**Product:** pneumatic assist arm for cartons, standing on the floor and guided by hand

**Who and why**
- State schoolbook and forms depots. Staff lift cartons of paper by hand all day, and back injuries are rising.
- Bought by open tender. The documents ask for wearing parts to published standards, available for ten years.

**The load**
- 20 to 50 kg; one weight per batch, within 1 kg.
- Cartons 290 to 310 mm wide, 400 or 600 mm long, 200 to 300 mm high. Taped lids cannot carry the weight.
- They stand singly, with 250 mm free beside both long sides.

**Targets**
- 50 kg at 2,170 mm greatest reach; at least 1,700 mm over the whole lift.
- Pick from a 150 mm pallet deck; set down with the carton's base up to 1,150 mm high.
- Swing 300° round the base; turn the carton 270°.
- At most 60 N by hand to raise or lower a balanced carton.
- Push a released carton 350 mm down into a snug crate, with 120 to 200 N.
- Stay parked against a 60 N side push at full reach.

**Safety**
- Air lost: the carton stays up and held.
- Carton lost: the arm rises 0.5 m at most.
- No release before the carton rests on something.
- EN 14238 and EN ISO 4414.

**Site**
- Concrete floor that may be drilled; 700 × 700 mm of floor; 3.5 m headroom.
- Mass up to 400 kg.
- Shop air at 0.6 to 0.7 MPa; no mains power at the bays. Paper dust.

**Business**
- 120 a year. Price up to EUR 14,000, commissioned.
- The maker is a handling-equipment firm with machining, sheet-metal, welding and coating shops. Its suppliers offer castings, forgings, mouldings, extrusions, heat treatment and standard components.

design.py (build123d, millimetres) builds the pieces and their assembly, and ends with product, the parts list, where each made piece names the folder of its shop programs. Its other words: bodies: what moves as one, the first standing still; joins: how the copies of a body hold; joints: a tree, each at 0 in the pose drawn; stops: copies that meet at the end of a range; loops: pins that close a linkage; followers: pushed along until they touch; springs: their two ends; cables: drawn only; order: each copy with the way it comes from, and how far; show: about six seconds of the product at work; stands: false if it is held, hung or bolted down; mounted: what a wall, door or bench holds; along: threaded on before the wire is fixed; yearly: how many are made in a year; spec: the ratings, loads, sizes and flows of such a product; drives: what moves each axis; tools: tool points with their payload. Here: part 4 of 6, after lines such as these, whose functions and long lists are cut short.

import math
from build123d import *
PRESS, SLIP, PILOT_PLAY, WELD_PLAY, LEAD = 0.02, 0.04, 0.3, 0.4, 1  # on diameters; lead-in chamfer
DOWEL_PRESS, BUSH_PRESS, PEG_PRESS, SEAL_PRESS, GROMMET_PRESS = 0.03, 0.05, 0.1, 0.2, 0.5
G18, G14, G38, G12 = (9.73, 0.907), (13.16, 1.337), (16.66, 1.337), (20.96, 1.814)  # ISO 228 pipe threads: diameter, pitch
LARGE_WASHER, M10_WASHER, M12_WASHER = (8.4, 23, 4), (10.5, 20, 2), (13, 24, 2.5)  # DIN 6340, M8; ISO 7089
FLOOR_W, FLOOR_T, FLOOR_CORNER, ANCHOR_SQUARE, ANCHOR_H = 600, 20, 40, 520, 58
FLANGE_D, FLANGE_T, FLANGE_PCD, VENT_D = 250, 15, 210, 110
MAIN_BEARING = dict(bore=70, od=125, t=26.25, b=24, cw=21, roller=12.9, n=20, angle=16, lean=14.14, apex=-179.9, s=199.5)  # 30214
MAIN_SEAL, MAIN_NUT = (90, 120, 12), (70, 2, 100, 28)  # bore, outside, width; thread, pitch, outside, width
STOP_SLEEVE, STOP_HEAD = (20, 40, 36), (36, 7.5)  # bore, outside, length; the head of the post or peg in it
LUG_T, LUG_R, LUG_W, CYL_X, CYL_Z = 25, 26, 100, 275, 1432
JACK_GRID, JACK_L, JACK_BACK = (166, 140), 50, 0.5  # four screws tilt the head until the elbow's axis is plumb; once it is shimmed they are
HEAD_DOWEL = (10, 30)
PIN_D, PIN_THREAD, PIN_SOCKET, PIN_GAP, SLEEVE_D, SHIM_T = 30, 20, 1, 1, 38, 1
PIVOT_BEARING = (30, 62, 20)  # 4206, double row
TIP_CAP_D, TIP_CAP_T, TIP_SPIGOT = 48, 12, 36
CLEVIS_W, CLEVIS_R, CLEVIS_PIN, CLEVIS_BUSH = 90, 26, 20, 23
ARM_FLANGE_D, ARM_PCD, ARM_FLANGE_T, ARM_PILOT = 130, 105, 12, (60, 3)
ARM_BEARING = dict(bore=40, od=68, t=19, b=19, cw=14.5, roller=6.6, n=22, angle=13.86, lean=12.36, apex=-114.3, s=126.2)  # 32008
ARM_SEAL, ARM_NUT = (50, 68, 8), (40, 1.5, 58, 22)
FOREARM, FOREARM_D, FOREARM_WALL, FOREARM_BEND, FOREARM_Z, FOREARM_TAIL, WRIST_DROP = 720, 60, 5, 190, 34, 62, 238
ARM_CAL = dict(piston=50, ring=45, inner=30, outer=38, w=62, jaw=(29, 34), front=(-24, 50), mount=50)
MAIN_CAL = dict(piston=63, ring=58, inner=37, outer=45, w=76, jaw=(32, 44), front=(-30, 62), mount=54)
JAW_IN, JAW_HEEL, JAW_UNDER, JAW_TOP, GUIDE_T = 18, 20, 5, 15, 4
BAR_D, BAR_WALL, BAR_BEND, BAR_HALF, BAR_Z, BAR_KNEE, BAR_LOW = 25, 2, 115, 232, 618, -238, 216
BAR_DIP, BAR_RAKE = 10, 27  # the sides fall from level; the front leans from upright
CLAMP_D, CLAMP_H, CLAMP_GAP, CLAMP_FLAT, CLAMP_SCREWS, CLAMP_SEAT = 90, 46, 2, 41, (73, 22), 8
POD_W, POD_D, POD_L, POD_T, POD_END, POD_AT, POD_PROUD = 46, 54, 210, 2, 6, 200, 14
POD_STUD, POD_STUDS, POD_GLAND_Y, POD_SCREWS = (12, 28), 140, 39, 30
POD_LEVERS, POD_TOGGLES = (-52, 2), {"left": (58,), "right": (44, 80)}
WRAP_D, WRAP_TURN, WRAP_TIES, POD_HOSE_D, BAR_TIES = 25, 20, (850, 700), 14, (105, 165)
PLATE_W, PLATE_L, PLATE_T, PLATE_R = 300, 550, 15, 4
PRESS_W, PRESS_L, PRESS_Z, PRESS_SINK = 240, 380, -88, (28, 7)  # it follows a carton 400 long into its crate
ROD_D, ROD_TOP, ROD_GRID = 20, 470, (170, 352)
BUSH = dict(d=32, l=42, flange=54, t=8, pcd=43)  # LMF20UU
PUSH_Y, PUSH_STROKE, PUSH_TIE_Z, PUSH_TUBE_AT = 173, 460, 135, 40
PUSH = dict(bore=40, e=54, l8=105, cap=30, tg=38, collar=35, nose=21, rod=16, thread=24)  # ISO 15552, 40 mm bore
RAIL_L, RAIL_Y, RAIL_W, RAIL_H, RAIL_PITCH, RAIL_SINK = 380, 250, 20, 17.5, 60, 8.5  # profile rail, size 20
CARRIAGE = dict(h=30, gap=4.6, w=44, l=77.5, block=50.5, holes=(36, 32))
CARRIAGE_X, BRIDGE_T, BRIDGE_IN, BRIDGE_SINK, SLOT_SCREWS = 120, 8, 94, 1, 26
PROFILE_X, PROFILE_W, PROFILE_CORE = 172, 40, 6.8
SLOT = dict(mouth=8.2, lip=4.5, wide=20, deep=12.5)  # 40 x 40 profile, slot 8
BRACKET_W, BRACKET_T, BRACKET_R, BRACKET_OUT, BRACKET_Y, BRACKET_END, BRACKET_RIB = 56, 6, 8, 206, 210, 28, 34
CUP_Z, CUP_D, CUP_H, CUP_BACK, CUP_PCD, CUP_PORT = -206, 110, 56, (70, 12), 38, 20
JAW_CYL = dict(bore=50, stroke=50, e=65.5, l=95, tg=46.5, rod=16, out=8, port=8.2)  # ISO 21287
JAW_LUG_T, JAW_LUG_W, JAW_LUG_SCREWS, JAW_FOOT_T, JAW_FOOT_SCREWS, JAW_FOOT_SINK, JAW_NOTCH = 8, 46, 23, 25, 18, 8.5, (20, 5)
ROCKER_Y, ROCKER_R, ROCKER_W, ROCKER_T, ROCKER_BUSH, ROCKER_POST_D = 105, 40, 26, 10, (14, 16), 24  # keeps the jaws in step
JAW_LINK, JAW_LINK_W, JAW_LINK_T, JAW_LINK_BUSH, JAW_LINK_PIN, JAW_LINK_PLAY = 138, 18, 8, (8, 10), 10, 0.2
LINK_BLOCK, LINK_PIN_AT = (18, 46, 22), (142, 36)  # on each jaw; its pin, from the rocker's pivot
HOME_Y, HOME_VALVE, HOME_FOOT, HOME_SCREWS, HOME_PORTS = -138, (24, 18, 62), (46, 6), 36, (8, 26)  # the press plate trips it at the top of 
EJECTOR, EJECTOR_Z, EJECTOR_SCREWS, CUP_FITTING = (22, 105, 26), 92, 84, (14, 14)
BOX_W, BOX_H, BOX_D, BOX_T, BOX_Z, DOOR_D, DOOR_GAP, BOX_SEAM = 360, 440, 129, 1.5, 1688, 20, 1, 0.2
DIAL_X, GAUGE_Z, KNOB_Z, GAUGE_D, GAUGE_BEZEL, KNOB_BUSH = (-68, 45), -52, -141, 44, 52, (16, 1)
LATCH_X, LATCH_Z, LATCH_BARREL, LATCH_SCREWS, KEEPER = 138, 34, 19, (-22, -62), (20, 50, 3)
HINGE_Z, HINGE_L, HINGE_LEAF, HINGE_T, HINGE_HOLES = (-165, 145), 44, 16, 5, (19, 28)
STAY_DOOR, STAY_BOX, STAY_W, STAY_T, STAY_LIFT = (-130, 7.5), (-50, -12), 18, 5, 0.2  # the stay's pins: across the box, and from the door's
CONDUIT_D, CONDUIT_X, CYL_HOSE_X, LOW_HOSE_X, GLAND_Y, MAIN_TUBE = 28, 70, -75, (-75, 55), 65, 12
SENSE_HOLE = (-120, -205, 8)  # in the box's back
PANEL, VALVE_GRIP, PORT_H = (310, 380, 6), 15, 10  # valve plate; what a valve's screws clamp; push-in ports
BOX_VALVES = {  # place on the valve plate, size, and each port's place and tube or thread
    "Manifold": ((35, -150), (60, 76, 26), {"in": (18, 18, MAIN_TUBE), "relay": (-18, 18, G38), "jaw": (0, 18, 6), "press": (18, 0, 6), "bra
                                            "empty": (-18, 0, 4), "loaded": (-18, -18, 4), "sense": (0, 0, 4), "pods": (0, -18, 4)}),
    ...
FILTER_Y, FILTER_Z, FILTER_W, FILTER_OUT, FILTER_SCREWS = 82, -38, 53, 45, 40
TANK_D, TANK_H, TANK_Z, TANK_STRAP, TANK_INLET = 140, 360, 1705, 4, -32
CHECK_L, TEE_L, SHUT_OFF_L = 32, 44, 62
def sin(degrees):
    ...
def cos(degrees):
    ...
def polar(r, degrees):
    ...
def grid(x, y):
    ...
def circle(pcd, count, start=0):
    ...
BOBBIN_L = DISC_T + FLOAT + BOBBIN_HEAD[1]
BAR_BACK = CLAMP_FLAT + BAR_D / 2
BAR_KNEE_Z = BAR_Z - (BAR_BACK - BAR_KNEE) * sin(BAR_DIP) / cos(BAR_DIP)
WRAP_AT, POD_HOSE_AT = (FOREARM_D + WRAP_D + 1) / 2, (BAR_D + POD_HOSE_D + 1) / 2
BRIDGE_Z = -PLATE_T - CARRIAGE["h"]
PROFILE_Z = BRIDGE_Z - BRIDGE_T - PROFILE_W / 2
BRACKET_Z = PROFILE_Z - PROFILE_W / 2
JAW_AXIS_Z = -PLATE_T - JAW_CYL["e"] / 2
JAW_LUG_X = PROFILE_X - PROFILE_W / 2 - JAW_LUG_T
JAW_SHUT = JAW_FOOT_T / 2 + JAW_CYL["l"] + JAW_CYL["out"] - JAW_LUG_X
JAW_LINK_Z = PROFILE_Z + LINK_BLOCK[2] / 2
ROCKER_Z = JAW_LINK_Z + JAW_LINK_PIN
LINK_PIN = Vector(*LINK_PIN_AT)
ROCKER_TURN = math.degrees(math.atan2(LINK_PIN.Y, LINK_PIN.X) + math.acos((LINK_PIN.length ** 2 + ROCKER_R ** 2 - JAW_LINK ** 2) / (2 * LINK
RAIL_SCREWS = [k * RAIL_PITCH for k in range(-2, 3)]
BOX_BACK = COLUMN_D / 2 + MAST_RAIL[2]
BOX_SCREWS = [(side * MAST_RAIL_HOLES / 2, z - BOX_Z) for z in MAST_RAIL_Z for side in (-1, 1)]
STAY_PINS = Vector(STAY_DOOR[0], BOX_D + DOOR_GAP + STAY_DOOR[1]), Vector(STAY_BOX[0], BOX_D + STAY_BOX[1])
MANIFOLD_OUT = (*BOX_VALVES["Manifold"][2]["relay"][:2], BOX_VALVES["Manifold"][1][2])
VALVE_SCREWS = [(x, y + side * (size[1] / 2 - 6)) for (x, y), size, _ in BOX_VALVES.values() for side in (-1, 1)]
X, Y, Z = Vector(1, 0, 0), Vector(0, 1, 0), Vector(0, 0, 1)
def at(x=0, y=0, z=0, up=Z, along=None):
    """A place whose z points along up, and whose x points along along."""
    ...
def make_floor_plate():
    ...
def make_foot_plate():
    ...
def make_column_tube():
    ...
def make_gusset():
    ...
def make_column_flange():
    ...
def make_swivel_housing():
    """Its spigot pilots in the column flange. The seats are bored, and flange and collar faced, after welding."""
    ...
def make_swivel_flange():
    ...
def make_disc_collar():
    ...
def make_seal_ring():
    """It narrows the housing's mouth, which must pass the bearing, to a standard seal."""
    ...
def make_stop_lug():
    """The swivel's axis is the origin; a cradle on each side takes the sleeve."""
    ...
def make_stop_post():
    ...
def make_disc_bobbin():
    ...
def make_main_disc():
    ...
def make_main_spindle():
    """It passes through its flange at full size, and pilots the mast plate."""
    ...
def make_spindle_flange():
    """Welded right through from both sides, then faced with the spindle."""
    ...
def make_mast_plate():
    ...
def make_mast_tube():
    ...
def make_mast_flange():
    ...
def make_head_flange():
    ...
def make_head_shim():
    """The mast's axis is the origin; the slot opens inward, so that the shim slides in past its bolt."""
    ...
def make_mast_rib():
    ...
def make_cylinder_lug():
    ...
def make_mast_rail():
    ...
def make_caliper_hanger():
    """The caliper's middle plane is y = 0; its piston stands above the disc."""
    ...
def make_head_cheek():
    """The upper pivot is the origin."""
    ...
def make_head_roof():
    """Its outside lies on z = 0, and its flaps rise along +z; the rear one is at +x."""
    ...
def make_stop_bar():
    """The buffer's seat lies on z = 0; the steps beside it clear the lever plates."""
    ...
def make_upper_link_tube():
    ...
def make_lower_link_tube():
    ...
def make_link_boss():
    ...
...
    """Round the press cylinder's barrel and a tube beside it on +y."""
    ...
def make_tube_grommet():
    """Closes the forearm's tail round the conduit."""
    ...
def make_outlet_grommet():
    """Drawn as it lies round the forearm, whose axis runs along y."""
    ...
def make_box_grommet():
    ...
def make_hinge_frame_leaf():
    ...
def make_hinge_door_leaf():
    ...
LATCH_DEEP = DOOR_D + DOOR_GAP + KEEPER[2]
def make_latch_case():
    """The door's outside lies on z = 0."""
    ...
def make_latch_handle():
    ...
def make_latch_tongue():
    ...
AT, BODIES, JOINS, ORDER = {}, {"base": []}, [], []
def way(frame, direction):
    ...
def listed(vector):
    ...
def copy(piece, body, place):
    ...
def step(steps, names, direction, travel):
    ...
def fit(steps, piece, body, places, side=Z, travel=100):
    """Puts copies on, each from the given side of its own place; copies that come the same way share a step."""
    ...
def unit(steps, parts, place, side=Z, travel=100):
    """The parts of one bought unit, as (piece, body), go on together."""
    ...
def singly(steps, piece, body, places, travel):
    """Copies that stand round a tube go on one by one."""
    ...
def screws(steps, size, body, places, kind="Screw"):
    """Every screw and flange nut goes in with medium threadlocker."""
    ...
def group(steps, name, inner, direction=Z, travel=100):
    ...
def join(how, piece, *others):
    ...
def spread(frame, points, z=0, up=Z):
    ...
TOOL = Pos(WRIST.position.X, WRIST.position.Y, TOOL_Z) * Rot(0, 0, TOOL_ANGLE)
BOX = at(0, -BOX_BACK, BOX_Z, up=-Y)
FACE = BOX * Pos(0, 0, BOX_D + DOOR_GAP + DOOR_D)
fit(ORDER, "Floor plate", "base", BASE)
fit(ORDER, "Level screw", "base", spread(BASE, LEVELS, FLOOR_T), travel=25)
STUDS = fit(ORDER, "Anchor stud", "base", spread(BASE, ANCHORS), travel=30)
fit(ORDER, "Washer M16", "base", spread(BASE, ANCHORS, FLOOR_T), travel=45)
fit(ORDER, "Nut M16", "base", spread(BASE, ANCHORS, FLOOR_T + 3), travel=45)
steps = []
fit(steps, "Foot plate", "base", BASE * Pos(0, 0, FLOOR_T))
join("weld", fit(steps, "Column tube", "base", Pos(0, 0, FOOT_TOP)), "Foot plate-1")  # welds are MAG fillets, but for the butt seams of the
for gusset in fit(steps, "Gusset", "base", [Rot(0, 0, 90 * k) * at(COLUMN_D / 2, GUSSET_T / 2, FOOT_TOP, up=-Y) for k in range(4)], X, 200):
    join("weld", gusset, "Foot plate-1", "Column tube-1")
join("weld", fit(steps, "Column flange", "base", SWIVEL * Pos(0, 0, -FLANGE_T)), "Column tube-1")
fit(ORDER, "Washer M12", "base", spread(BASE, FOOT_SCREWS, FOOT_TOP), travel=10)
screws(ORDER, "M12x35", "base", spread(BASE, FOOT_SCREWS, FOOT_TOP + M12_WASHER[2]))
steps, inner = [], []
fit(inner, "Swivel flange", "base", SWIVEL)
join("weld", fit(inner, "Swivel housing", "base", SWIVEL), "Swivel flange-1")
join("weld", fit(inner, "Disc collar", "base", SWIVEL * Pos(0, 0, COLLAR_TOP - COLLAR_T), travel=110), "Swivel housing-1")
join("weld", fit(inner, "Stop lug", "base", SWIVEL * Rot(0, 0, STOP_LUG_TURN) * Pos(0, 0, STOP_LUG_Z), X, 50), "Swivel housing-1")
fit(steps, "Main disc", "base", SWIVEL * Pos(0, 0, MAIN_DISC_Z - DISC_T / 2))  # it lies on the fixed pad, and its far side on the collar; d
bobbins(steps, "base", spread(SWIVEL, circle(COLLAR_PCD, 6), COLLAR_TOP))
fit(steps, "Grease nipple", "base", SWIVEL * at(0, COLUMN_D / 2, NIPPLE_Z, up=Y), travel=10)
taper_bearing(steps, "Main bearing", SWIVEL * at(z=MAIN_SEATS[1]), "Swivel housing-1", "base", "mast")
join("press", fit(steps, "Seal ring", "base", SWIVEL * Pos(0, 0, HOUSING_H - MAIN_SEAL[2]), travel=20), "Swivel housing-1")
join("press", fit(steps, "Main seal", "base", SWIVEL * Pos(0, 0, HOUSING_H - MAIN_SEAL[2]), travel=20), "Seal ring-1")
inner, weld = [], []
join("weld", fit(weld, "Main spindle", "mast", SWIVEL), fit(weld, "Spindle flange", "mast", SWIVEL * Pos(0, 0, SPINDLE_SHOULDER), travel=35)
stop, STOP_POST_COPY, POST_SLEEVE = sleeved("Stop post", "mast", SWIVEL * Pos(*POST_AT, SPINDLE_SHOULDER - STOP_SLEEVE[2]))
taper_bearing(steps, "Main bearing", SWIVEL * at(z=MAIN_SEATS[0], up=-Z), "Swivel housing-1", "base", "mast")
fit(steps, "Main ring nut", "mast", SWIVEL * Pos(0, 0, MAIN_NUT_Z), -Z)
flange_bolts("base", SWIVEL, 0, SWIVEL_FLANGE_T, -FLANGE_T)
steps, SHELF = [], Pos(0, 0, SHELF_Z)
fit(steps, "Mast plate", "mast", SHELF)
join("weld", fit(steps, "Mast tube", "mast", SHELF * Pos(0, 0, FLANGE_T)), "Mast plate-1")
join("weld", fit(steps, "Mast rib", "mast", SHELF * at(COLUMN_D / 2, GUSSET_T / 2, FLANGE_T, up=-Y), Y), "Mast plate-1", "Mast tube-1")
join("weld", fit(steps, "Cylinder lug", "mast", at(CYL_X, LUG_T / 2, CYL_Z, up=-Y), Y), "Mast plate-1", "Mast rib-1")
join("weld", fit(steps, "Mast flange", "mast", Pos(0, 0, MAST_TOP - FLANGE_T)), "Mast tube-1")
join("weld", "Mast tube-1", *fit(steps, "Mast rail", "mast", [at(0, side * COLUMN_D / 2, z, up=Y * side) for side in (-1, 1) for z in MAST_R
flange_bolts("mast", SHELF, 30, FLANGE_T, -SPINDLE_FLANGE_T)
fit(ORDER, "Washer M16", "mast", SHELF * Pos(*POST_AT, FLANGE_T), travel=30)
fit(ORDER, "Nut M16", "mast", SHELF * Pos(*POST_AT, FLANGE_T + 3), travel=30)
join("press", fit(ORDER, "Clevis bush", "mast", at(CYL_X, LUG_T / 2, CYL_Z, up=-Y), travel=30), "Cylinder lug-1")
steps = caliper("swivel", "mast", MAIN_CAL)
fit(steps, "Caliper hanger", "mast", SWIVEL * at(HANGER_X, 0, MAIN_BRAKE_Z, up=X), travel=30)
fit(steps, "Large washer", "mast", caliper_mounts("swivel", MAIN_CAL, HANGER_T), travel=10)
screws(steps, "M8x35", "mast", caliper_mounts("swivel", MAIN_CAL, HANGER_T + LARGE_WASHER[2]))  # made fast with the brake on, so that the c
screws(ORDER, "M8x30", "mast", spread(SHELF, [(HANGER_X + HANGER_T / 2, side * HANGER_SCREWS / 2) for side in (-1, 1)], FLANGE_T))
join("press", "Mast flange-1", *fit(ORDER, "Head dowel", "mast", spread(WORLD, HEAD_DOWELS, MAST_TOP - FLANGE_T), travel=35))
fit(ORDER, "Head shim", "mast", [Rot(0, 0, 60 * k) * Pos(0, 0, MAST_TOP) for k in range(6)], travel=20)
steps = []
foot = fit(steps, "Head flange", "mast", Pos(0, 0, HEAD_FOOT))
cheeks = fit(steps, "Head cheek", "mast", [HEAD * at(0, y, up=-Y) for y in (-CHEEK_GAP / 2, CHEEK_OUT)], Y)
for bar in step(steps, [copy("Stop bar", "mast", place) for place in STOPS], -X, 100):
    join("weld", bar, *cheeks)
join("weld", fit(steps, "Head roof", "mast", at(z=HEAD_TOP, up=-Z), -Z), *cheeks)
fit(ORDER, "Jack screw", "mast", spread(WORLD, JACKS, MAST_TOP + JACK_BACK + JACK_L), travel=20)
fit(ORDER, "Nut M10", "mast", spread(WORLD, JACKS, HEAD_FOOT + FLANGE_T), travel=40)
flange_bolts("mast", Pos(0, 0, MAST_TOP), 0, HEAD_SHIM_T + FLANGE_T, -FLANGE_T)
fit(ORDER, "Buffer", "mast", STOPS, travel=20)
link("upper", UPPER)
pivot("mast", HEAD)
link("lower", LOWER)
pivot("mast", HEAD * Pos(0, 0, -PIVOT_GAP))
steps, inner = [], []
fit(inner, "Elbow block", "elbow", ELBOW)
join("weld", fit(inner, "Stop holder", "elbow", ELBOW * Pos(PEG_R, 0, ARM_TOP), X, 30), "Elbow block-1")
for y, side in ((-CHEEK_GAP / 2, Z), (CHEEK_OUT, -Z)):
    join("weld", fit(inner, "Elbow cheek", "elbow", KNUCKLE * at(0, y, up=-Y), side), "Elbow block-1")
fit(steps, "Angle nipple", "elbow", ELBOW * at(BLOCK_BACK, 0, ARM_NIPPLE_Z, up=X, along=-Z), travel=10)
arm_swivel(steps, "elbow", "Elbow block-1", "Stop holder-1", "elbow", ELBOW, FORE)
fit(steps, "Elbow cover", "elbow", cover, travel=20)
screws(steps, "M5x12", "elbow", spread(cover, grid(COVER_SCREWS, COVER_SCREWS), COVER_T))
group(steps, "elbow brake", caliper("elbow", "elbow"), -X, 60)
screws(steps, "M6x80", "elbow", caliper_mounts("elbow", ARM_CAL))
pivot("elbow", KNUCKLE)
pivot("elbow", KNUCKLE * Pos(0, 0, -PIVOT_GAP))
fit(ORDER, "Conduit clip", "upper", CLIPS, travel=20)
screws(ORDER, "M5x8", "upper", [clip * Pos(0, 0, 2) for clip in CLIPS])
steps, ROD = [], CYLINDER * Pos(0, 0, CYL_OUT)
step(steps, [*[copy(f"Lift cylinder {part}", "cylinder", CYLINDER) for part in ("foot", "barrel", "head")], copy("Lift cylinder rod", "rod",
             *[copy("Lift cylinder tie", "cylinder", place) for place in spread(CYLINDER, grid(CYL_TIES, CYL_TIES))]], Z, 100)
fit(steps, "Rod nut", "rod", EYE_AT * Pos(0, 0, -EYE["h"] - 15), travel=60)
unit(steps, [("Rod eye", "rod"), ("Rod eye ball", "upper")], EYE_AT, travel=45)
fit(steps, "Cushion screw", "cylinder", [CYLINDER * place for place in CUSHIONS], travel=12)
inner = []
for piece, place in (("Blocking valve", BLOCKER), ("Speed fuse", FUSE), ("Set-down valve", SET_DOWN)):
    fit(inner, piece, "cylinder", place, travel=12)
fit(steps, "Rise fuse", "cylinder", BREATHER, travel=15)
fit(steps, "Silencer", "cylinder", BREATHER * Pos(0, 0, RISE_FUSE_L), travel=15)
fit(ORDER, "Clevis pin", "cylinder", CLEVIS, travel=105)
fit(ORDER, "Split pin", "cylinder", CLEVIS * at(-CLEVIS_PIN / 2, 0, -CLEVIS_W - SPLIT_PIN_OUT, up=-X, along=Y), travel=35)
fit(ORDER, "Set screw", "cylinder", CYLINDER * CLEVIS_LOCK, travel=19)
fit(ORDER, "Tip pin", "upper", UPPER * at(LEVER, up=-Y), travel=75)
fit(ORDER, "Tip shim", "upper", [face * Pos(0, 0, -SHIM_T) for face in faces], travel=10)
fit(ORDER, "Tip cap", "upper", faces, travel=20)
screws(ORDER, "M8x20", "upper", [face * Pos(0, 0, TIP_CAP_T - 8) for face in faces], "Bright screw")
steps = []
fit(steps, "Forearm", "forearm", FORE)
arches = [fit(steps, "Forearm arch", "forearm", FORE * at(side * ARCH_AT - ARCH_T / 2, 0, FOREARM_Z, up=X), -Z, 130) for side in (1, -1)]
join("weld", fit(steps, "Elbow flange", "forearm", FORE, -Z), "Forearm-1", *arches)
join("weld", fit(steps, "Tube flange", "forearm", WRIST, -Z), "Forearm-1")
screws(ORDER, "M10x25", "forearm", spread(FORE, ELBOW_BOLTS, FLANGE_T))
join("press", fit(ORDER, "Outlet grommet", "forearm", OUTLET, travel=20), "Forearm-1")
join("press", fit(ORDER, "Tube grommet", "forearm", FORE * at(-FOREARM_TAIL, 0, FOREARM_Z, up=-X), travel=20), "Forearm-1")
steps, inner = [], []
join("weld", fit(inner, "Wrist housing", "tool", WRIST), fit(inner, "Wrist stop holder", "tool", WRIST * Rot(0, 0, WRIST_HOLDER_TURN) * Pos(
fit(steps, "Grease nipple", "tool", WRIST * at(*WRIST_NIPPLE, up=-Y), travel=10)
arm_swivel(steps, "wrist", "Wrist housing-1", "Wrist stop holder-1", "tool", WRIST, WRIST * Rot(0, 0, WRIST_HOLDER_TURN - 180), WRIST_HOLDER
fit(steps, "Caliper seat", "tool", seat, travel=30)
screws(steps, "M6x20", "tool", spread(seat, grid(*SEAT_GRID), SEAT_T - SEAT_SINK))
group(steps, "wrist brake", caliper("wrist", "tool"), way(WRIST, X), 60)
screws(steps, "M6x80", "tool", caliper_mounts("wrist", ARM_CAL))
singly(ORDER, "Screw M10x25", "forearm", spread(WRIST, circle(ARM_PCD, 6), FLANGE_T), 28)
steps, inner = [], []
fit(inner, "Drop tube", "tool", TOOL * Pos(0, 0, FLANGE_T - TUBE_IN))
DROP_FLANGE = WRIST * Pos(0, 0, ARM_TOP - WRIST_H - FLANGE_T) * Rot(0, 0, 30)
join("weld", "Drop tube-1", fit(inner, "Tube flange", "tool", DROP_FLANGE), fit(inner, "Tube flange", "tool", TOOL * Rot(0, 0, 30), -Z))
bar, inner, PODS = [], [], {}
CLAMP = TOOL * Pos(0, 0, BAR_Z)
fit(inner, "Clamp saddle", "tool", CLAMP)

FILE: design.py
join("weld", "Clamp saddle-1", fit(inner, "Right handlebar", "tool", TOOL, X), fit(inner, "Left handlebar", "tool", TOOL, -X))
join("weld", "Right handlebar-1", "Left handlebar-1")
slope, front = Vector(0, -sin(BAR_RAKE), -cos(BAR_RAKE)), Vector(0, -cos(BAR_RAKE), sin(BAR_RAKE))
for hand, side in (("left", -1), ("right", 1)):
    centre = Vector(side * (BAR_HALF - BAR_D / 2 - POD_STUD[1] - POD_W / 2), BAR_KNEE, BAR_KNEE_Z) + slope * POD_AT + front * POD_PROUD
    PODS[hand] = pod = TOOL * at(*centre, up=-front, along=-X)
    shell = fit(inner, f"{hand.title()} pod", "tool", pod, -Z)
    for stud in fit(inner, "Pod stud", "tool", [pod * at(-side * POD_W / 2, end * POD_STUDS / 2, POD_PROUD, up=X * -side, along=Z) for end in (-1, 1)], -X, 40):
        join("weld", stud, shell, f"{hand.title()} handlebar-1")
    for piece, y in (("Pod top", POD_L / 2 - POD_END), ("Pod bottom", -POD_L / 2)):
        join("weld", fit(inner, piece, "tool", pod * at(0, y, up=Y, along=-X), Y, 70), shell)
group(bar, "handlebar weldment", inner)
for (hand, pod), side in zip(PODS.items(), (-1, 1)):
    fit(bar, "Pod valve", "tool", [pod * at(0, y, POD_T, up=-Z) for y in POD_LEVERS + POD_TOGGLES[hand]], -Z, 70)
    fit(bar, "Lever head", "tool", [pod * at(0, y, up=-Z, along=X * -side) for y in POD_LEVERS], travel=12)
    for piece, y in zip(("Toggle head", "Press toggle"), POD_TOGGLES[hand]):
        fit(bar, piece, "tool", pod * at(0, y, up=-Z, along=-X), travel=12)
    fit(bar, "Gland M20", "tool", pod * at(0, POD_L / 2, POD_GLAND_Y, up=Y), travel=12)
    fit(bar, "Pod lid", "tool", pod * Pos(0, 0, POD_D), travel=20)
    screws(bar, "M3x8", "tool", spread(pod, POD_LID_SCREWS, POD_D + POD_T))
steps += [{"group": "handlebar", "steps": bar}, {"put": ["@handlebar"], "path": [listed(way(TOOL, Y) * 80), [0, 0, 820]]}]
join("clamp", "Drop tube-1", "Clamp saddle-1", fit(steps, "Clamp cap", "tool", CLAMP * Rot(0, 0, 180), Y, 50))
screws(steps, "M6x16", "tool", [CLAMP * at(x, -CLAMP_SEAT, z, up=-Y) for x, z in grid(*CLAMP_SCREWS)])
EJECT = TOOL * at(FOREARM_D / 2, 0, EJECTOR_Z, up=X)
fit(steps, "Ejector", "tool", EJECT, travel=40)
screws(steps, "M4x20", "tool", spread(EJECT, [(0, side * EJECTOR_SCREWS / 2) for side in (-1, 1)], VALVE_GRIP))
fit(steps, "Cup fitting", "tool", spread(EJECT, EJECTOR_PORTS, EJECTOR[2]), travel=10)
group(ORDER, "drop tube and handlebar", steps, -Z, 50)
singly(ORDER, "Screw M10x30", "tool", spread(DROP_FLANGE, circle(ARM_PCD, 6), 0, -Z), 33)

# Gripper
steps, PRESS_PORTS, JAW_PORTS, CUP_PORTS, JAWS = [], [], [], [], {"right": 1, "left": -1}
fit(steps, "Upper plate", "tool", TOOL)
for bush in (bushes := spread(TOOL, grid(*ROD_GRID))):
    fit(steps, "Ball bush", "tool", bush, travel=40)
screws(steps, "M5x12", "tool", [place for bush in bushes for place in spread(bush, circle(BUSH["pcd"], 4, 45), BUSH["t"] - 5)])
for turn in (0, 180):
    frame = TOOL * Rot(0, 0, turn) * Pos(0, -PUSH_Y)
    unit(steps, [("Press cylinder", "tool"), ("Press cylinder rod", "press")], frame, travel=110)
    screws(steps, "M6x25", "tool", spread(frame, grid(PUSH["tg"], PUSH["tg"]), -PLATE_T, -Z))
    PRESS_PORTS += [frame * at(0, PUSH["e"] / 2, z, up=Y, along=along) for z, along in zip(PUSH_PORTS, (Z, -Z))]
fit(steps, "Flow control", "tool", PRESS_PORTS, travel=12)
for side in (-1, 1):
    rail = TOOL * at(0, side * RAIL_Y, -PLATE_T, up=-Z)
    fit(steps, "Rail", "tool", rail, travel=20)
    screws(steps, "M5x16", "tool", spread(rail, [(x, 0) for x in RAIL_SCREWS], RAIL_H - RAIL_SINK))
inner = []
fit(inner, "Jaw cylinder foot", "tool", TOOL * at(-JAW_FOOT_T / 2, 0, JAW_AXIS_Z, up=X))
for hand, side in JAWS.items():
    cylinder = TOOL * at(side * JAW_FOOT_T / 2, 0, JAW_AXIS_Z, up=X * side, along=Z * side)
    step(inner, [copy("Jaw cylinder", "tool", cylinder), copy("Jaw cylinder rod", hand + " jaw", cylinder * Pos(0, 0, -JAW_SHUT))], way(cylinder, Z), 20)
    screws(inner, "M6x110", "tool", spread(cylinder, grid(JAW_CYL["tg"], JAW_CYL["tg"])[::3], JAW_CYL["l"]))
    JAW_PORTS += (ports := [cylinder * at(0, JAW_CYL["e"] / 2, z, up=Y) for z in (JAW_CYL["port"], JAW_CYL["l"] - JAW_CYL["port"])])
    fit(inner, "Fitting 4", "tool", ports, travel=10)
group(steps, "jaw cylinders", inner, -Z, 70)
screws(steps, "M6x70", "tool", spread(TOOL, JAW_FEET, JAW_FOOT_SINK - PLATE_T - JAW_CYL["e"], -Z))
HOME = TOOL * at(0, HOME_Y, -PLATE_T, up=-Z)
unit(steps, [("Home valve", "tool"), ("Home valve plunger", "plunger")], HOME, travel=20)
screws(steps, "M4x12", "tool", spread(TOOL, HOME_FEET, -PLATE_T - HOME_FOOT[1], -Z))
ROCKER, inner, LINK_PINS = TOOL * Pos(0, ROCKER_Y, ROCKER_Z), [], {}
fit(steps, "Rocker post", "tool", TOOL * at(0, ROCKER_Y, -PLATE_T, up=-Z), travel=20)
join("press", fit(inner, "Jaw rocker", "rocker", ROCKER * Rot(0, 0, ROCKER_TURN)), fit(inner, "Rocker bush", "rocker", ROCKER, travel=15))
group(steps, "rocker", inner, -Z, 20)
fit(steps, "Large washer", "tool", washer := ROCKER * at(up=-Z), travel=10)
screws(steps, "M8x55", "tool", washer * Pos(0, 0, LARGE_WASHER[2]))
for hand, turn in (("right", 0), ("left", 180)):
    body, frame, inner, block_y = hand + " jaw", TOOL * Rot(0, 0, turn), [], JAWS[hand] * ROCKER_Y + LINK_PIN.Y
    fit(steps, "Carriage", body, [frame * at(CARRIAGE_X, side * RAIL_Y, -PLATE_T, up=-Z) for side in (-1, 1)], X, 120)
    slot_y, lug_y, under_lip = (-SLOT_SCREWS / 2, SLOT_SCREWS / 2), (-JAW_LUG_SCREWS / 2, JAW_LUG_SCREWS / 2), PROFILE_W / 2 - SLOT["lip"]
    profile = fit(inner, "Jaw profile", body, frame * at(PROFILE_X, 0, PROFILE_Z, up=Y))
    for up, middles, more in ((Z, (-RAIL_Y, RAIL_Y), ()), (-Z, (-BRACKET_Y, BRACKET_Y), ()), (-X, (block_y,), lug_y)):
        for y in sorted([*more, *(m + s for m in middles for s in slot_y)], key=abs):
            fit(inner, "Slot nut", body, frame * at(*(Vector(PROFILE_X, y, PROFILE_Z) + up * under_lip), up=up, along=Y), X * (1 if y > 0 else -1), PLATE_L / 2 - abs(y) + 15)
    join("press", profile, *fit(inner, "Profile cap", body, [frame * at(PROFILE_X, side * PLATE_L / 2, PROFILE_Z, up=Y * side) for side in (-1, 1)], travel=15))
    fit(inner, "Carriage bridge", body, [frame * Pos(0, side * RAIL_Y, BRIDGE_Z) for side in (-1, 1)], travel=20)
    screws(inner, "M6x20", body, spread(frame, [(PROFILE_X, side * RAIL_Y + s) for side in (-1, 1) for s in slot_y], BRIDGE_Z))
    fit(inner, "Jaw lug", body, frame * at(JAW_LUG_X, 0, JAW_AXIS_Z, up=X), -Z, 20)
    screws(inner, "M6x20", body, [frame * at(JAW_LUG_X, y, PROFILE_Z, up=-X) for y in lug_y])
    fit(inner, "Link block", body, frame * Pos(PROFILE_X - PROFILE_W / 2, block_y, JAW_LINK_Z), -X, 20)
    screws(inner, "M6x30", body, [frame * at(PROFILE_X - PROFILE_W / 2 - LINK_BLOCK[0], block_y + s, PROFILE_Z, up=-X) for s in slot_y])
    crank, bushed = Vector(*polar(ROCKER_R, ROCKER_TURN)), []
    LINK_PINS[hand] = pins = [ROCKER * Rot(0, 0, turn) * Pos(end.X, end.Y, -JAW_LINK_PIN) for end in (LINK_PIN, crank)]
    lies = at(*(pins[0].position + pins[1].position) / 2, along=pins[0].position - pins[1].position)
    join("press", fit(bushed, "Jaw link", hand + " link", lies), *fit(bushed, "Link bush", hand + " link", pins, travel=12))
    group(inner, hand + " jaw link", bushed, travel=20)
    fit(inner, "Shoulder screw", body, pins[0], travel=25)
    for side in (-1, 1):
        bracket, weld = frame * at(BRACKET_OUT, side * BRACKET_Y, BRACKET_Z, up=-X, along=-Z), []
        join("weld", fit(weld, "Cup bracket", body, bracket), fit(weld, "Bracket rib", body, bracket * at(BRACKET_T, GUIDE_T / 2, BRACKET_T, up=-Y), X, 50))
        group(inner, f"{body} bracket {side + 2}", weld, -Z, 20)
        screws(inner, "M6x16", body, [bracket * at(BRACKET_T, s, BRACKET_OUT - PROFILE_X, up=X) for s in slot_y])
        cup = bracket * Pos(BRACKET_DROP, 0, BRACKET_T)
        unit(inner, [("Cup back", body), ("Suction cup", body)], cup, travel=20)
        screws(inner, "M5x12", body, spread(cup, circle(CUP_PCD, 4, 45), -BRACKET_T, -Z))
        CUP_PORTS.append((body, cup * at(up=-Z)))
        fit(inner, "Fitting 8", body, CUP_PORTS[-1][1], travel=15)
    group(steps, body, inner, -Z, 60)
    screws(steps, "M5x12", body, spread(frame, [(CARRIAGE_X + x, side * RAIL_Y + y) for side in (-1, 1) for x, y in grid(*CARRIAGE["holes"])], BRIDGE_Z - BRIDGE_T + BRIDGE_SINK, -Z))
    screws(steps, "M10x20", body, frame * at(JAW_LUG_X + JAW_LUG_T, 0, JAW_AXIS_Z, up=X))
    fit(steps, "Shoulder screw", "rocker", pins[1] * at(z=JAW_LINK_PIN, up=-Z), travel=25)
fit(steps, "Jam nut", "press", spread(TOOL, PUSH_AT, PRESS_Z), -Z, 20)
fit(steps, "Press plate", "press", TOOL * Pos(0, 0, PRESS_Z), -Z, 200)
fit(steps, "Jam nut", "press", spread(TOOL, PUSH_AT, PRESS_Z - PLATE_T + PRESS_SINK[1], -Z), travel=20)
fit(steps, "Guide rod", "press", spread(TOOL, grid(*ROD_GRID), PRESS_Z), travel=110)
screws(steps, "M8x20", "press", spread(TOOL, grid(*ROD_GRID), PRESS_Z - PLATE_T + 8, -Z))
group(ORDER, "gripper", steps, -Z, 400)
singly(ORDER, "Washer M10", "tool", spread(TOOL, circle(ARM_PCD, 6, 30), FLANGE_T), 10)
singly(ORDER, "Screw M10x30", "tool", spread(TOOL, circle(ARM_PCD, 6, 30), FLANGE_T + M10_WASHER[2]), 33)

BAR_SIDES = {side: TOOL * at(side * BAR_HALF, BAR_BACK, BAR_Z, up=Vector(0, -cos(BAR_DIP), -sin(BAR_DIP)), along=Vector(0, -sin(BAR_DIP), cos(BAR_DIP))) for side in (-1, 1)}
BAR_CORNERS = {side: frame * Pos(0, side * BAR_BEND, BAR_BEND) * Rot(side * 45, 0, 0) * Pos(0, -side * BAR_BEND) for side, frame in BAR_SIDES.items()}
TIES = [("Large tie", TOOL * Pos(0, 0, z) * Rot(0, 0, WRAP_TURN), "Drop tube-1") for z in WRAP_TIES]
TIES += [("Cylinder tie", TOOL * Rot(0, 0, turn) * Pos(0, -PUSH_Y, PUSH_TIE_Z), f"Press cylinder-{k}") for k, turn in enumerate((0, 180), 1)]
for hand, side in (("Left", -1), ("Right", 1)):
    TIES += [("Small tie", place, hand + " handlebar-1") for place in (TOOL * at(side * BAR_TIES[0], BAR_BACK, BAR_Z, up=X, along=Z), BAR_SIDES[side] * Pos(0, 0, BAR_TIES[1]))]
TIES.append(("Small tie", BAR_CORNERS[1], "Right handlebar-1"))
for piece, place, tube in TIES:
    ORDER.append({"put": [tie := copy(piece, "tool", place)], "in_place": "tied"})
    join("tie", tie, tube)


def stay_pin(steps, body, place):
    """A bobbin on the floor of the box or the door holds the stay; its screw comes from below."""
    bobbin = fit(steps, "Disc bobbin", body, place, travel=12)
    screws(steps, "M6x16", body, place * at(z=-BOX_T, up=-Z), "Button screw")
    fit(steps, "Nut M6", body, place * Pos(0, 0, BOBBIN_L), travel=12)
    return bobbin


def gauge(steps, name, body, place, travel):
    case, dial, pointer = unit(steps, [(name, body), (name + " dial", body), (name + " pointer", body)], place, travel=travel)
    join("glue", dial, case)
    join("press", pointer, case)


# Receiver and control box
TANK = Pos(0, BOX_BACK, TANK_Z)
fit(ORDER, "Receiver", "mast", TANK, Y)
screws(ORDER, "M8x12", "mast", [at(x, BOX_BACK + TANK_STRAP, BOX_Z + y, up=Y) for x, y in BOX_SCREWS])
TANK_IN, TANK_OUT, TANK_DRAIN, TANK_RELIEF = (TANK * mouth for mouth, _ in TANK_PORTS)
TEE = TANK_IN * Pos(0, 0, CHECK_L)
for piece, place in (("Drain cock", TANK_DRAIN), ("Relief valve", TANK_RELIEF), ("Check valve", TANK_IN), ("Supply tee", TEE), ("Shut-off valve", TANK_OUT)):
    fit(ORDER, piece, "mast", place, travel=12)
steps = []
join("weld", fit(steps, "Control box", "mast", BOX), fit(steps, "Keeper", "mast", BOX * Pos(BOX_W / 2 - BOX_T - KEEPER[0] / 2, LATCH_Z, BOX_D - KEEPER[2])))
group(ORDER, "box", steps, -Y)
SENSE = BOX * at(*SENSE_HOLE[:2], BOX_T)
join("snap", fit(ORDER, "Box grommet", "mast", SENSE, travel=10), "Control box-1")
VALVES = BOX * Pos(0, 0, BOX_T + PANEL[2])
fit(ORDER, "Valve plate", "mast", BOX * Pos(0, 0, BOX_T), travel=140)
screws(ORDER, "M8x16", "mast", spread(VALVES, BOX_SCREWS))
for piece, (place, _, _) in BOX_VALVES.items():
    fit(ORDER, piece, "mast", VALVES * Pos(*place), travel=140)
screws(ORDER, "M4x20", "mast", spread(VALVES, VALVE_SCREWS, VALVE_GRIP))
THROTTLE = VALVES * Pos(*BOX_VALVES["Manifold"][0]) * Pos(*MANIFOLD_OUT)
fit(ORDER, "Rise throttle", "mast", THROTTLE, travel=12)
GLANDS = [BOX * at(x, side * BOX_H / 2, GLAND_Y, up=Y * side) for x, side in ((CONDUIT_X, 1), (CYL_HOSE_X, 1), *((x, -1) for x in LOW_HOSE_X))]
for size, places in (("M40", GLANDS[:1]), ("M25", GLANDS[1:2]), ("M20", GLANDS[2:])):
    fit(ORDER, "Gland " + size, "mast", places, travel=12)
    fit(ORDER, "Gland nut " + size, "mast", [place * at(z=-BOX_T, up=-Z) for place in places], travel=12)
FILTER = Pos(BOX_W / 2 + FILTER_OUT, -BOX_BACK - FILTER_Y, BOX_Z + FILTER_Z)
FILTER_IN, FILTER_TO_BOX = (FILTER * at(0, side * FILTER_W / 2, up=Y * side, along=Z * -side) for side in (-1, 1))
steps = []
unit(steps, [("Filter regulator", "mast"), ("Filter bowl", "mast")], FILTER)
fit(steps, "Elbow 12", "mast", [FILTER_IN, FILTER_TO_BOX], travel=12)
gauge(steps, "Filter gauge", "mast", FILTER * at(FILTER_W / 2 + 30, up=X), 12)
group(ORDER, "filter", steps, -Y, 120)
screws(ORDER, "M5x12", "mast", [FILTER * at(-FILTER_OUT - BOX_T, side * FILTER_SCREWS / 2, up=-X) for side in (-1, 1)])
steps = []
fit(steps, "Door", "door", FACE * at(up=-Z, along=-X))
for x in DIAL_X:
    gauge(steps, "Gauge", "door", FACE * Pos(x, GAUGE_Z), 45)
fit(steps, "Gauge ring", "door", spread(FACE, [(x, GAUGE_Z) for x in DIAL_X], -BOX_T, -Z), travel=45)
fit(steps, "Regulator", "door", spread(FACE, [(x, KNOB_Z) for x in DIAL_X], -BOX_T), -Z, 30)
fit(steps, "Regulator knob", "door", spread(FACE, [(x, KNOB_Z) for x in DIAL_X]), travel=12)
LATCH = FACE * Pos(LATCH_X, LATCH_Z)
unit(steps, [("Latch", "door"), ("Latch handle", "latch")], LATCH, travel=35)
screws(steps, "M4x6", "door", spread(LATCH, [(0, y) for y in LATCH_SCREWS], -BOX_T, -Z), "Button screw")
fit(steps, "Latch tongue", "latch", LATCH * Pos(0, 0, -LATCH_DEEP), -Z, 10)
screws(steps, "M4x10", "latch", LATCH * at(z=-LATCH_DEEP - 3, up=-Z), "Button screw")
HINGES = [BOX * Pos(-BOX_W / 2, y, BOX_D + DOOR_GAP / 2) for y in HINGE_Z]
for hinge in HINGES:
    step(steps, [copy("Hinge frame leaf", "mast", hinge * at(up=-X, along=-Z)), copy("Hinge door leaf", "door", hinge * at(up=-X, along=Z))], -X, 20)
screws(steps, "M4x6", "door", [BOX * at(BOX_T - BOX_W / 2, y, BOX_D + DOOR_GAP + HINGE_INSET, up=X) for y in HINGE_SCREWS], "Button screw")
STAY = [BOX * at(pin.X, BOX_T - BOX_H / 2, pin.Y, up=Y) for pin in STAY_PINS]
STAY_WAY = (STAY[1].position - STAY[0].position).normalized()
fit(steps, "Door stay", "stay", at(*STAY[0].position + Z * STAY_LIFT, along=STAY_WAY), travel=12)
stay_pin(steps, "door", STAY[0])
ORDER += [{"group": "door", "steps": steps}, {"put": ["@door"], "path": [[-18, 0, 0], [0, -80, 0]]}]
screws(ORDER, "M4x6", "mast", [BOX * at(BOX_T - BOX_W / 2, y, BOX_D - HINGE_INSET, up=X) for y in HINGE_SCREWS], "Button screw")
STAY_STOP = stay_pin(ORDER, "mast", STAY[1])


def copies(name, piece):
    return [place * piece for place in AT[name]]


if __name__ == "__main__":
    assembly = Compound(children=[
        *copies("Floor plate", make_floor_plate()),  # Floor plate
        *copies("Level screw", make_set_screw(16, FLOOR_T)),  # Level screw
        *copies("Anchor stud", make_anchor()),  # Anchor stud
        *copies("Washer M16", make_ring(17, 30, 3)),  # Washer M16
        *copies("Nut M16", make_nut(16, 24, 14.8)),  # Nut M16
        *copies("Foot plate", make_foot_plate()),  # Foot plate
        *copies("Column tube", make_column_tube()),  # Column tube
        *copies("Gusset", make_gusset()),  # Gusset
        *copies("Column flange", make_column_flange()),  # Column flange
        *copies("Washer M12", make_ring(*M12_WASHER)),  # Washer M12
        *copies("Screw M12x35", make_cap_screw(12, 35)),  # Screw M12x35
        *copies("Swivel flange", make_swivel_flange()),  # Swivel flange
        *copies("Swivel housing", make_swivel_housing()),  # Swivel housing
        *copies("Disc collar", make_disc_collar()),  # Disc collar
        *copies("Stop lug", make_stop_lug()),  # Stop lug
        *copies("Main disc", make_main_disc()),  # Main disc
        *copies("Disc bobbin", make_disc_bobbin()),  # Disc bobbin
        *copies("Button screw M6x16", make_button_screw(6, 16)),  # Button screw M6x16
        *copies("Grease nipple", make_grease_nipple()),  # Grease nipple
        *copies("Main bearing cup", make_taper_cup(**MAIN_BEARING)),  # Main bearing cup
        *copies("Main bearing cone", make_taper_cone(**MAIN_BEARING)),  # Main bearing cone
        *copies("Seal ring", make_seal_ring()),  # Seal ring
        *copies("Main seal", make_shaft_seal(*MAIN_SEAL)),  # Main seal
        *copies("Main spindle", make_main_spindle()),  # Main spindle
        *copies("Spindle flange", make_spindle_flange()),  # Spindle flange
        *copies("Main ring nut", make_ring_nut(*MAIN_NUT)),  # Main ring nut
        *copies("Stop post", make_stop_post()),  # Stop post
        *copies("Stop sleeve", make_ring(STOP_SLEEVE[0] - SEAL_PRESS, STOP_SLEEVE[1] + SEAL_PRESS, STOP_SLEEVE[2])),  # Stop sleeve
        *copies("Screw M12x45", make_cap_screw(12, 45)),  # Screw M12x45

        *copies("Nut M12", make_nut(12, 18, 10.8)),  # Nut M12
        *copies("Mast plate", make_mast_plate()),  # Mast plate
        *copies("Mast tube", make_mast_tube()),  # Mast tube
        *copies("Mast rib", make_mast_rib()),  # Mast rib
        *copies("Cylinder lug", make_cylinder_lug()),  # Cylinder lug
        *copies("Mast flange", make_mast_flange()),  # Mast flange
        *copies("Mast rail", make_mast_rail()),  # Mast rail
        *copies("Screw M12x50", make_cap_screw(12, 50)),  # Screw M12x50
        *copies("Clevis bush", make_ring(CLEVIS_PIN + SLIP, CLEVIS_BUSH + BUSH_PRESS, LUG_T)),  # Clevis bush
        *copies("Main caliper body", make_main_caliper_body()),  # Main caliper body
        *copies("Main brake piston", make_main_brake_piston()),  # Main brake piston
        *copies("Main O-ring", make_o_ring(MAIN_CAL)),  # Main O-ring
        *copies("Main pad guide", make_main_pad_guide()),  # Main pad guide
        *copies("Main caliper jaw", make_main_caliper_jaw()),  # Main caliper jaw
        *copies("Large washer", make_ring(*LARGE_WASHER)),  # Large washer
        *copies("Caliper body", make_caliper_body()),  # Caliper body
        *copies("Brake piston", make_brake_piston()),  # Brake piston
        *copies("O-ring", make_o_ring(ARM_CAL)),  # O-ring
        *copies("Brake pad", make_brake_pad()),  # Brake pad
        *copies("Brake spring", make_brake_spring()),  # Brake spring
        *copies("Pad guide", make_pad_guide()),  # Pad guide
        *copies("Screw M4x12", make_cap_screw(4, 12)),  # Screw M4x12
        *copies("Caliper jaw", make_caliper_jaw()),  # Caliper jaw
        *copies("Screw M6x30", make_cap_screw(6, 30)),  # Screw M6x30
        *copies("Fitting 4", make_fitting(G18[0], 4)),  # Fitting 4
        *copies("Caliper hanger", make_caliper_hanger()),  # Caliper hanger
        *copies("Screw M6x80", make_cap_screw(6, 80)),  # Screw M6x80
        *copies("Screw M8x30", make_cap_screw(8, 30)),  # Screw M8x30
        *copies("Screw M8x35", make_cap_screw(8, 35)),  # Screw M8x35
        *copies("Head dowel", make_dowel(*HEAD_DOWEL)),  # Head dowel
        *copies("Head shim", make_head_shim()),  # Head shim
        *copies("Head flange", make_head_flange()),  # Head flange
        *copies("Head cheek", make_head_cheek()),  # Head cheek
        *copies("Stop bar", make_stop_bar()),  # Stop bar
        *copies("Head roof", make_head_roof()),  # Head roof
        *copies("Jack screw", make_set_screw(10, JACK_L)),  # Jack screw
        *copies("Nut M10", make_nut(10, 16, 8.4)),  # Nut M10
        *copies("Buffer", make_buffer()),  # Buffer
        *copies("Upper link tube", make_upper_link_tube()),  # Upper link tube
        *copies("Link boss", make_link_boss()),  # Link boss
        *copies("Lever plate", make_lever_plate()),  # Lever plate
        *copies("Pivot bearing outer", make_ball_outer(*PIVOT_BEARING)),  # Pivot bearing outer
        *copies("Pivot bearing inner", make_ball_inner(*PIVOT_BEARING)),  # Pivot bearing inner
        *copies("Bearing sleeve", make_bearing_sleeve()),  # Bearing sleeve
        *copies("Pivot pin", make_pivot_pin()),  # Pivot pin
        *copies("Pivot shim", make_pivot_shim()),  # Pivot shim
        *copies("Pivot cap", make_pivot_cap()),  # Pivot cap
        *copies("Screw M6x16", make_cap_screw(6, 16)),  # Screw M6x16
        *copies("Screw M8x20", make_cap_screw(8, 20)),  # Screw M8x20
        *copies("Lower link tube", make_lower_link_tube()),  # Lower link tube
        *copies("Elbow block", make_elbow_block()),  # Elbow block
        *copies("Stop holder", make_stop_holder()),  # Stop holder
        *copies("Stop peg", make_stop_peg()),  # Stop peg
        *copies("Elbow cheek", make_elbow_cheek()),  # Elbow cheek
        *copies("Conduit clip", make_conduit_clip()),  # Conduit clip
        *copies("Screw M5x8", make_cap_screw(5, 8)),  # Screw M5x8
        *copies("Lift cylinder foot", make_lift_cylinder_foot()),  # Lift cylinder foot
        *copies("Lift cylinder barrel", make_lift_cylinder_barrel()),  # Lift cylinder barrel
        *copies("Lift cylinder head", make_lift_cylinder_head()),  # Lift cylinder head
        *copies("Lift cylinder rod", make_lift_cylinder_rod()),  # Lift cylinder rod
        *copies("Lift cylinder tie", make_lift_cylinder_tie()),  # Lift cylinder tie
        *copies("Rod nut", make_nut(30, 46, 15)),  # Rod nut
        *copies("Rod eye", make_rod_eye()),  # Rod eye
        *copies("Rod eye ball", make_rod_eye_ball()),  # Rod eye ball
        *copies("Cushion screw", make_cushion_screw()),  # Cushion screw
        *copies("Speed fuse", make_speed_fuse()),  # Speed fuse
        *copies("Blocking valve", make_blocking_valve()),  # Blocking valve
        *copies("Set-down valve", make_set_down_valve()),  # Set-down valve
        *copies("Rise fuse", make_rise_fuse()),  # Rise fuse
        *copies("Silencer", make_silencer()),  # Silencer
        *copies("Clevis pin", make_clevis_pin()),  # Clevis pin
        *copies("Split pin", make_split_pin()),  # Split pin
        *copies("Set screw", make_set_screw(6, 16)),  # Set screw
        *copies("Tip pin", make_tip_pin()),  # Tip pin
        *copies("Tip shim", make_ring(TIP_SPIGOT + 0.1, 45, SHIM_T)),  # Tip shim
        *copies("Tip cap", make_tip_cap()),  # Tip cap
        *copies("Bright screw M8x20", make_cap_screw(8, 20)),  # Bright screw M8x20
        *copies("Angle nipple", make_angle_nipple()),  # Angle nipple
        *copies("Arm bearing cup", make_taper_cup(**ARM_BEARING)),  # Arm bearing cup
        *copies("Arm bearing cone", make_taper_cone(**ARM_BEARING)),  # Arm bearing cone
        *copies("Arm seal", make_shaft_seal(*ARM_SEAL)),  # Arm seal
        *copies("Arm spindle", make_arm_spindle()),  # Arm spindle
        *copies("Stop dog", make_stop_dog()),  # Stop dog
        *copies("Arm disc", make_arm_disc()),  # Arm disc
        *copies("Arm ring nut", make_ring_nut(*ARM_NUT)),  # Arm ring nut
        *copies("Elbow cover", make_elbow_cover()),  # Elbow cover
        *copies("Screw M5x12", make_cap_screw(5, 12)),  # Screw M5x12
        *copies("Forearm", make_forearm()),  # Forearm
        *copies("Forearm arch", make_forearm_arch()),  # Forearm arch
        *copies("Elbow flange", make_elbow_flange()),  # Elbow flange
        *copies("Tube flange", make_tube_flange()),  # Tube flange
        *copies("Screw M10x25", make_cap_screw(10, 25)),  # Screw M10x25
        *copies("Outlet grommet", make_outlet_grommet()),  # Outlet grommet
        *copies("Tube grommet", make_tube_grommet()),  # Tube grommet
        *copies("Wrist housing", make_wrist_housing()),  # Wrist housing
        *copies("Wrist stop holder", make_wrist_stop_holder()),  # Wrist stop holder
        *copies("Caliper seat", make_caliper_seat()),  # Caliper seat
        *copies("Screw M6x20", make_cap_screw(6, 20)),  # Screw M6x20
        *copies("Drop tube", make_drop_tube()),  # Drop tube
        *copies("Clamp saddle", make_clamp_saddle()),  # Clamp saddle
        *copies("Right handlebar", make_right_handlebar()),  # Right handlebar
        *copies("Left handlebar", make_left_handlebar()),  # Left handlebar
        *copies("Left pod", make_left_pod()),  # Left pod
        *copies("Pod stud", make_pod_stud()),  # Pod stud
        *copies("Pod top", make_pod_top()),  # Pod top
        *copies("Pod bottom", make_pod_bottom()),  # Pod bottom
        *copies("Right pod", make_right_pod()),  # Right pod
        *copies("Pod valve", make_pod_valve()),  # Pod valve
        *copies("Lever head", make_lever_head()),  # Lever head
        *copies("Toggle head", make_toggle_head()),  # Toggle head
        *copies("Press toggle", make_toggle_head()),  # Press toggle
        *copies("Gland M20", make_gland(20, POD_HOSE_D + 1)),  # Gland M20
        *copies("Pod lid", make_pod_lid()),  # Pod lid
        *copies("Screw M3x8", make_cap_screw(3, 8)),  # Screw M3x8
        *copies("Clamp cap", make_clamp_cap()),  # Clamp cap
        *copies("Ejector", make_ejector()),  # Ejector
        *copies("Cup fitting", make_cup_fitting()),  # Cup fitting
        *copies("Screw M4x20", make_cap_screw(4, 20)),  # Screw M4x20
        *copies("Screw M10x30", make_cap_screw(10, 30)),  # Screw M10x30
        *copies("Washer M10", make_ring(*M10_WASHER)),  # Washer M10
        *copies("Upper plate", make_upper_plate()),  # Upper plate
        *copies("Ball bush", make_ball_bush()),  # Ball bush
        *copies("Press cylinder", make_press_cylinder()),  # Press cylinder
        *copies("Press cylinder rod", make_press_cylinder_rod()),  # Press cylinder rod
        *copies("Screw M6x25", make_cap_screw(6, 25)),  # Screw M6x25
        *copies("Flow control", make_flow_control()),  # Flow control
        *copies("Rail", make_rail()),  # Rail
        *copies("Screw M5x16", make_cap_screw(5, 16)),  # Screw M5x16
        *copies("Carriage", make_carriage()),  # Carriage
        *copies("Jaw cylinder", make_jaw_cylinder()),  # Jaw cylinder
        *copies("Jaw cylinder rod", make_jaw_cylinder_rod()),  # Jaw cylinder rod
        *copies("Jaw cylinder foot", make_jaw_cylinder_foot()),  # Jaw cylinder foot
        *copies("Screw M6x110", make_cap_screw(6, 110)),  # Screw M6x110
        *copies("Screw M6x70", make_cap_screw(6, 70)),  # Screw M6x70
        *copies("Home valve", make_home_valve()),  # Home valve
        *copies("Home valve plunger", make_home_valve_plunger()),  # Home valve plunger
        *copies("Rocker post", make_rocker_post()),  # Rocker post
        *copies("Jaw rocker", make_jaw_rocker()),  # Jaw rocker
        *copies("Rocker bush", make_ring(ROCKER_BUSH[0] + SLIP, ROCKER_BUSH[1] + BUSH_PRESS, ROCKER_T)),  # Rocker bush
        *copies("Screw M8x55", make_cap_screw(8, 55)),  # Screw M8x55
        *copies("Jaw profile", make_jaw_profile()),  # Jaw profile
        *copies("Slot nut", make_slot_nut()),  # Slot nut
        *copies("Profile cap", make_profile_cap()),  # Profile cap
        *copies("Carriage bridge", make_carriage_bridge()),  # Carriage bridge
        *copies("Jaw lug", make_jaw_lug()),  # Jaw lug
        *copies("Screw M10x20", make_cap_screw(10, 20)),  # Screw M10x20
        *copies("Link block", make_link_block()),  # Link block
        *copies("Jaw link", make_jaw_link()),  # Jaw link
        *copies("Link bush", make_ring(JAW_LINK_BUSH[0] + SLIP, JAW_LINK_BUSH[1] + BUSH_PRESS, JAW_LINK_PIN - JAW_LINK_PLAY)),  # Link bush
        *copies("Shoulder screw", make_shoulder_screw()),  # Shoulder screw
        *copies("Cup bracket", make_cup_bracket()),  # Cup bracket
        *copies("Bracket rib", make_bracket_rib()),  # Bracket rib
        *copies("Cup back", make_cup_back()),  # Cup back
        *copies("Suction cup", make_cup()),  # Suction cup
        *copies("Fitting 8", make_fitting(G18[0], 8)),  # Fitting 8
        *copies("Jam nut", make_nut(12, 18, 6)),  # Jam nut
        *copies("Press plate", make_press_plate()),  # Press plate
        *copies("Guide rod", make_guide_rod()),  # Guide rod
        *copies("Large tie", make_cable_tie(FOREARM_D, WRAP_D, WRAP_AT)),  # Large tie
        *copies("Cylinder tie", make_cylinder_tie()),  # Cylinder tie
        *copies("Small tie", make_cable_tie(BAR_D, POD_HOSE_D, POD_HOSE_AT)),  # Small tie
        *copies("Receiver", make_receiver()),  # Receiver
        *copies("Screw M8x12", make_cap_screw(8, 12)),  # Screw M8x12
        *copies("Drain cock", make_drain_cock()),  # Drain cock
        *copies("Check valve", make_check_valve()),  # Check valve
        *copies("Shut-off valve", make_shut_off_valve()),  # Shut-off valve
        *copies("Supply tee", make_supply_tee()),  # Supply tee
        *copies("Relief valve", make_relief_valve()),  # Relief valve
        *copies("Control box", make_control_box()),  # Control box
        *copies("Keeper", make_keeper()),  # Keeper
        *copies("Box grommet", make_box_grommet()),  # Box grommet
        *copies("Valve plate", make_valve_plate()),  # Valve plate
        *copies("Screw M8x16", make_cap_screw(8, 16)),  # Screw M8x16
        *copies("Manifold", make_box_valve("Manifold")),  # Manifold
        *copies("Relay valve", make_box_valve("Relay valve")),  # Relay valve
        *copies("Selector valve", make_box_valve("Selector valve")),  # Selector valve
        *copies("Brake valve", make_box_valve("Brake valve")),  # Brake valve
        *copies("Jaw valve", make_box_valve("Jaw valve")),  # Jaw valve
        *copies("Press valve", make_box_valve("Press valve")),  # Press valve
        *copies("Sensing valve", make_box_valve("Sensing valve")),  # Sensing valve
        *copies("Logic valve", make_box_valve("Logic valve")),  # Logic valve
        *copies("Lowering valve", make_box_valve("Lowering valve")),  # Lowering valve
        *copies("Brake reservoir", make_box_valve("Brake reservoir")),  # Brake reservoir
        *copies("Interlock valve", make_box_valve("Interlock valve")),  # Interlock valve
        *copies("Delay valve", make_box_valve("Delay valve")),  # Delay valve
        *copies("Jaw regulator", make_box_valve("Jaw regulator")),  # Jaw regulator
        *copies("Press regulator", make_box_valve("Press regulator")),  # Press regulator
        *copies("Jaw bleed", make_box_valve("Jaw bleed")),  # Jaw bleed
        *copies("Press bleed", make_box_valve("Press bleed")),  # Press bleed
        *copies("Brake bleed", make_box_valve("Brake bleed")),  # Brake bleed
        *copies("Rise throttle", make_rise_throttle()),  # Rise throttle
        *copies("Gland M40", make_gland(40, CONDUIT_D + 1)),  # Gland M40
        *copies("Gland M25", make_gland(25, 17)),  # Gland M25
        *copies("Gland nut M40", make_nut(40, 50, 6)),  # Gland nut M40
        *copies("Gland nut M25", make_nut(25, 32, 5)),  # Gland nut M25
        *copies("Gland nut M20", make_nut(20, 26, 5)),  # Gland nut M20
        *copies("Filter regulator", make_filter_body()),  # Filter regulator
        *copies("Filter bowl", make_filter_bowl()),  # Filter bowl
        *copies("Elbow 12", make_elbow_fitting(G38[0], MAIN_TUBE)),  # Elbow 12
        *copies("Filter gauge", make_filter_gauge_case()),  # Filter gauge
        *copies("Filter gauge dial", make_gauge_dial()),  # Filter gauge dial
        *copies("Filter gauge pointer", make_gauge_pointer()),  # Filter gauge pointer
        *copies("Door", make_door()),  # Door
        *copies("Gauge", make_gauge_case()),  # Gauge
        *copies("Gauge dial", make_gauge_dial()),  # Gauge dial
        *copies("Gauge pointer", make_gauge_pointer()),  # Gauge pointer
        *copies("Gauge ring", make_ring(GAUGE_D, GAUGE_BEZEL, 6)),  # Gauge ring
        *copies("Regulator", make_regulator()),  # Regulator
        *copies("Regulator knob", make_regulator_knob()),  # Regulator knob
        *copies("Latch", make_latch_case()),  # Latch
        *copies("Latch handle", make_latch_handle()),  # Latch handle
        *copies("Button screw M4x6", make_button_screw(4, 6)),  # Button screw M4x6
        *copies("Latch tongue", make_latch_tongue()),  # Latch tongue
        *copies("Button screw M4x10", make_button_screw(4, 10)),  # Button screw M4x10
        *copies("Hinge frame leaf", make_hinge_frame_leaf()),  # Hinge frame leaf
        *copies("Hinge door leaf", make_hinge_door_leaf()),  # Hinge door leaf
        *copies("Door stay", make_door_stay()),  # Door stay
        *copies("Nut M6", make_nut(6, 10, 5.2)),  # Nut M6
    ])

YELLOW, BLUE, LEMON, BLACK = "#e6a312 paint", "#17297a paint", "#d6d548 paint", "black paint"
S235, S355, DC01, ALU = "mild steel S235", "structural steel S355", "steel DC01", "aluminium 6061-T6"
MADE = [
    (S235, BLUE, "Floor plate, Foot plate, Column tube, Gusset, Column flange"),
    (S235, YELLOW, "Swivel flange, Disc collar, Mast plate, Mast tube, Mast flange, Head flange, Mast rib, Cylinder lug, Mast rail, Head cheek, Head roof, Stop bar, Elbow cheek, Tube flange, "
                   "Forearm arch, Drop tube, Right handlebar, Left handlebar, Clamp saddle, Clamp cap, Pod top, Pod bottom, Pod stud"),
    (S355, YELLOW, "Swivel housing, Stop lug, Upper link tube, Lower link tube, Link boss, Lever plate, Elbow block, Stop holder, Elbow flange, Forearm"),
    (S355, "blackened steel", "Main spindle, Spindle flange, Wrist housing, Wrist stop holder"),
    (S235, "blackened steel", "Caliper hanger, Elbow cover, Caliper seat, Pad guide, Main pad guide"),
    ("alloy steel 42CrMo4", "blackened steel", "Arm spindle, Pivot pin, Tip pin, Stop post, Stop peg, Stop dog"),
    ("steel C45", "blackened steel", "Tip cap, Bearing sleeve, Disc bobbin, Rocker post, Seal ring"),
    ("steel C45", "zinc steel", "Pivot cap"),
    ("stainless steel 420", "dark steel", "Main disc, Arm disc"),
    (ALU, "#17171a anodised aluminium", "Caliper body, Caliper jaw, Main caliper body, Main caliper jaw, Jaw cylinder foot"),
    (ALU, "aluminium", "Brake piston, Main brake piston, Jaw lug, Valve plate"),
    ("spring steel", "blackened steel", "Brake spring"),
    (DC01, YELLOW, "Left pod, Right pod, Pod lid"),
    (DC01, LEMON, "Control box, Door, Keeper"),
    (S235, "zinc steel", "Cup bracket, Bracket rib, Jaw rocker, Jaw link, Link block, Door stay"),
    (S355, "zinc steel", "Carriage bridge"),
    (DC01, "zinc steel", "Pivot shim, Head shim"),
    (ALU, BLUE, "Upper plate, Press plate"),
    ("hardened shaft steel", "chrome", "Guide rod"),
    ("aluminium 6063-T6", "anodised aluminium", "Jaw profile"),
]
